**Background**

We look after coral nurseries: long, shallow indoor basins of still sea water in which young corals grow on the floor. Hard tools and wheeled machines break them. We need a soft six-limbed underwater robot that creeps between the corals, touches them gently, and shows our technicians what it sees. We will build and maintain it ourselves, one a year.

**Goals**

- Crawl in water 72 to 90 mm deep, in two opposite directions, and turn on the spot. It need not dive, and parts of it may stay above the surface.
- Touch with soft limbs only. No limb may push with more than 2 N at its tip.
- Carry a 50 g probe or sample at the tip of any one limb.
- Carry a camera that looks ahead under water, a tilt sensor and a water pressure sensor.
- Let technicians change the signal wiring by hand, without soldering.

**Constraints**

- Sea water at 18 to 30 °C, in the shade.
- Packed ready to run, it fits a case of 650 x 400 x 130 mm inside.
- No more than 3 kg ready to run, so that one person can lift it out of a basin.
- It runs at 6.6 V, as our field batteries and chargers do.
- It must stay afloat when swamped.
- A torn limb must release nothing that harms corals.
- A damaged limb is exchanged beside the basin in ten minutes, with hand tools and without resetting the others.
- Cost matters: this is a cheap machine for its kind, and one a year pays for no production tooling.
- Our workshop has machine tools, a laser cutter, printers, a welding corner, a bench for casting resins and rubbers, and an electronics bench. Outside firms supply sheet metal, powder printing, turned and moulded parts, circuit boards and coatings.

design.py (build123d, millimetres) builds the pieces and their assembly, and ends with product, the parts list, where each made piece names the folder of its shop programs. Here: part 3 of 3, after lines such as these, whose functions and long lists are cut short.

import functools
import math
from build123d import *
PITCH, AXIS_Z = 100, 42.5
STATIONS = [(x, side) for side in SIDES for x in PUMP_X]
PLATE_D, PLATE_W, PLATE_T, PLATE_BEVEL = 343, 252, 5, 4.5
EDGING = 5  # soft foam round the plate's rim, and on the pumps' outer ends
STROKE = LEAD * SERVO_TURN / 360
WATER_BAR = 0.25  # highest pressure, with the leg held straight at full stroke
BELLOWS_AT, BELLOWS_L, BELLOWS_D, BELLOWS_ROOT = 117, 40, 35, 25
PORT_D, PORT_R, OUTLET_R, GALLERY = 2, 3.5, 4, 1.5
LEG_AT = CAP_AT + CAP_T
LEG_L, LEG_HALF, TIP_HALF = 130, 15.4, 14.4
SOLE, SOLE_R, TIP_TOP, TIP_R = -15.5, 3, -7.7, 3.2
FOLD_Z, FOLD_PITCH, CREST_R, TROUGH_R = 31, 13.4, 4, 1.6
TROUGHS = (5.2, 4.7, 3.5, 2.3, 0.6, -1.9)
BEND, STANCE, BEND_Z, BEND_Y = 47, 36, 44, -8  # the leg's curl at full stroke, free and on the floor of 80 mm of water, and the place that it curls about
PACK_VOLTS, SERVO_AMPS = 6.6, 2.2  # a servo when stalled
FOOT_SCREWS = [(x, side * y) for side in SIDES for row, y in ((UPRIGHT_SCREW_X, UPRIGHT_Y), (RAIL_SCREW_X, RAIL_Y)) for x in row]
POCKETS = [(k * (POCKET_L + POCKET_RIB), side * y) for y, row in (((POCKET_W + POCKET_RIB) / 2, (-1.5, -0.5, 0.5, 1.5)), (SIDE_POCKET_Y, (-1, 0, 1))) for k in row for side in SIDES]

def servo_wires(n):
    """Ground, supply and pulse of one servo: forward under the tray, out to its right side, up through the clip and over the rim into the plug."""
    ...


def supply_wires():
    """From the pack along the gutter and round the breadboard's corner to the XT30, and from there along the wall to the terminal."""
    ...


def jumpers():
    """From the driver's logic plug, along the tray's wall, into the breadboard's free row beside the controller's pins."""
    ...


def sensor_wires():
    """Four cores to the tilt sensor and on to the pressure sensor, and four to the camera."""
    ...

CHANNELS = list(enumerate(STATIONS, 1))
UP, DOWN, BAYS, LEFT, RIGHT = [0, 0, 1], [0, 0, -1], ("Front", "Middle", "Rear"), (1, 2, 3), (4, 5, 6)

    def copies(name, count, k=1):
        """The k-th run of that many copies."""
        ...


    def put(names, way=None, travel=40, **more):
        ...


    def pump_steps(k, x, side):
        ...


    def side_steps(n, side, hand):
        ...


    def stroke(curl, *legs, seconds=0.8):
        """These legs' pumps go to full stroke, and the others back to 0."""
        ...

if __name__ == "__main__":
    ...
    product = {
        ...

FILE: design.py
        "springs": [{"copy": f"Bellows-{k}", "from": ["frame", [x, side * (BELLOWS_AT + BELLOWS_L), AXIS_Z]], "to": [f"pusher {k}", [x, side * BELLOWS_AT, AXIS_Z]]} for k, (x, side) in CHANNELS],
        "drives": [{"joint": f"servo {k}", "by": [f"Servo case-{k}", f"Servo output-{k}"], "rated": 0.33, "peak": 1.0, "speed": 350} for k, _ in CHANNELS],
        "tools": [{"on": f"Leg-{k}", "at": [x, side * (LEG_AT + LEG_L), AXIS_Z + SOLE], "payload_kg": 0.05} for k, (x, side) in CHANNELS],
        # With every hollow flooded or full of foam the robot floats level at a draught of 62 mm, so the water carries the plate and the legs only pull.
        # It has 33 mm of freeboard and 8 N of buoyancy to spare; 50 g on a toe leave 18 mm. With its tray swamped it still floats, by 4.2 N.
        "balances": True,
        # Supply rails. 6.6 V, 15 A: from the 20 A pack through the XT30 to the driver's terminal, its 15 A fuse and a MOSFET, by which the slide switch cuts everything.
        #     OFF shorts the MOSFET's gate to its source, and so does the leak probe when water stands in the bilge. The board is varnished.
        #   6.3 V, 0.5 A: from there through a resettable fuse and a Schottky diode to the controller, which has a regulator of its own. The diode keeps its USB off the servos.
        #   3.3 V, 0.8 A: from the driver's regulator, for its PCA9685 and the sensors.
        # Servos 1 to 6, each with its own bridge and potentiometer: one PCA9685 channel and one 3 A plug each, by the brown, red and orange leads.
        #   One draws 0.7 A at work and 2.2 A stalled; all six, starting or stalled, draw 13.2 A, and 13.5 A with the logic. There are no brakes or fans.
        #   The headers have no shroud for the plugs' keys; the supply is the middle pin, so a reversed plug does no harm.
        # Controller: seven jumpers from the logic connector (6.3 V, ground, SDA, SCL, output enable, and TX and RX of the camera).
        # Camera (serial), tilt sensor and pressure sensor (I2C): four cores each from the sensor connector, with 3.3 V and ground.
        # The pack is charged in place through its half of the XT30, and comes out once the breadboard's four screws are undone.
        "cables": [*[wire for n in range(len(STATIONS)) for wire in servo_wires(n)], *supply_wires(), *jumpers(), *sensor_wires()],
        # The bellows is buttoned to the pusher while its mouth is open, with a rod behind its floor.
        # The worm is held a third of a turn on, which draws the pusher's skirt into the housing, while its clip goes on or comes off from the side.
        # Each pump is hung leg down, so that the air gathers under the bellows' button. A non-coring needle, 38 mm long, goes through the worm's bore and the button;
        #   a syringe draws the air and fills the circuit until the leg is straight with the pusher home. The button shuts behind the needle.
        # Each servo is driven to 0 before its disc goes on, with the mark forward. The leads are laid in the cradles before the tray closes over them.
        # The pumps go in one by one, each through its collar, and each comes out by its one screw and leaves the servo's setting as it is.
        # The brass of shafts, eyelets and inserts is lacquered once assembled, as copper harms corals.
        "order": [
            *[step for k, (x, side) in CHANNELS for step in pump_steps(k, x, side)],
            *side_steps(1, -1, "Left"), *side_steps(2, 1, "Right"),
            {"group": "driver", "steps": [put("Driver board-1"), put([*copies("Servo header", 4), "Terminal-1", "Capacitor-1", "Logic connector-1"], UP, 10),
                                          put(["Switch body-1", "Switch lever-1"], UP, 10), put(["Sensor connector-1", "Leak probe-1"], DOWN, 10)]},
            {"group": "hull", "steps": [put("Tray-1"), put("Camera-1", path=[[6, 0, 0], [0, 0, 64]]), put(["Tilt sensor-1", "Pressure sensor-1", "Battery pack-1"], UP, 64), put("Foam pad-1", UP, 35),
                                        put("@driver", UP, 35), put(copies("Board screw", 4), UP, 30), put("Breadboard-1", UP, 35), put(copies("Breadboard screw", 4), UP, 35),
                                        put(["Controller-1", "Controller shield-1", "Controller socket-1"], UP, 30), put("Pack connector-1", UP, 30)]},
            {"group": "deck", "steps": [put("@upright 1"), put(copies("Cradle", 2), UP, 20), put("@upright 2", DOWN, 30), put(copies("Cradle screw", 4), DOWN, 65),
                                        put("@hull", UP, 50), put(copies("Tray screw", 4), DOWN, 25), *[put(name, UP, 20) for name in copies("Servo plug", 6)]]},
            put("Base plate-1"), put([*copies("Plate float", len(POCKETS)), "Edging-1"], DOWN, 10), put(copies("Trim float", 2), UP, 15), put("@deck", UP, 20), put("@rail 1", UP, 20), put("@rail 2", UP, 20), put(copies("Foot screw", len(FOOT_SCREWS)), DOWN, 15),
            *[step for k, (x, side) in CHANNELS for step in (put(f"Collar-{k}", UP, 85), put(f"@pump {k}", [0, side, 0], 60), put(f"Keel screw-{k}", DOWN, 20))],
        ],
        "show": [step for curl, legs in ((STANCE, LEFT), (STANCE, RIGHT), (STANCE, (LEFT[0], RIGHT[-1])), (BEND, LEFT + RIGHT))
                 for step in (stroke(curl, *legs), stroke(0, seconds=0.6))],
        "spec": {
            "grams": 2230,
            "size": [PLATE_D + 2 * EDGING, 2 * (LEG_AT + LEG_L), None], "volts": PACK_VOLTS,
            "work": [{"drive": "servo 1", "by": "motor", "out": "stroke 1", "travel": STROKE, "newtons": 20, "rated": 1000}],
            "flows": [{"of": "water", "bar": WATER_BAR, "bore": PORT_D, "in": [0, -BELLOWS_AT - BELLOWS_L / 2, AXIS_Z], "out": [0, -LEG_AT - FOLD_Z, AXIS_Z + TROUGHS[0]]}],
            "loads": [{"in": "Cap-2", "bar": WATER_BAR}],
        },
    }
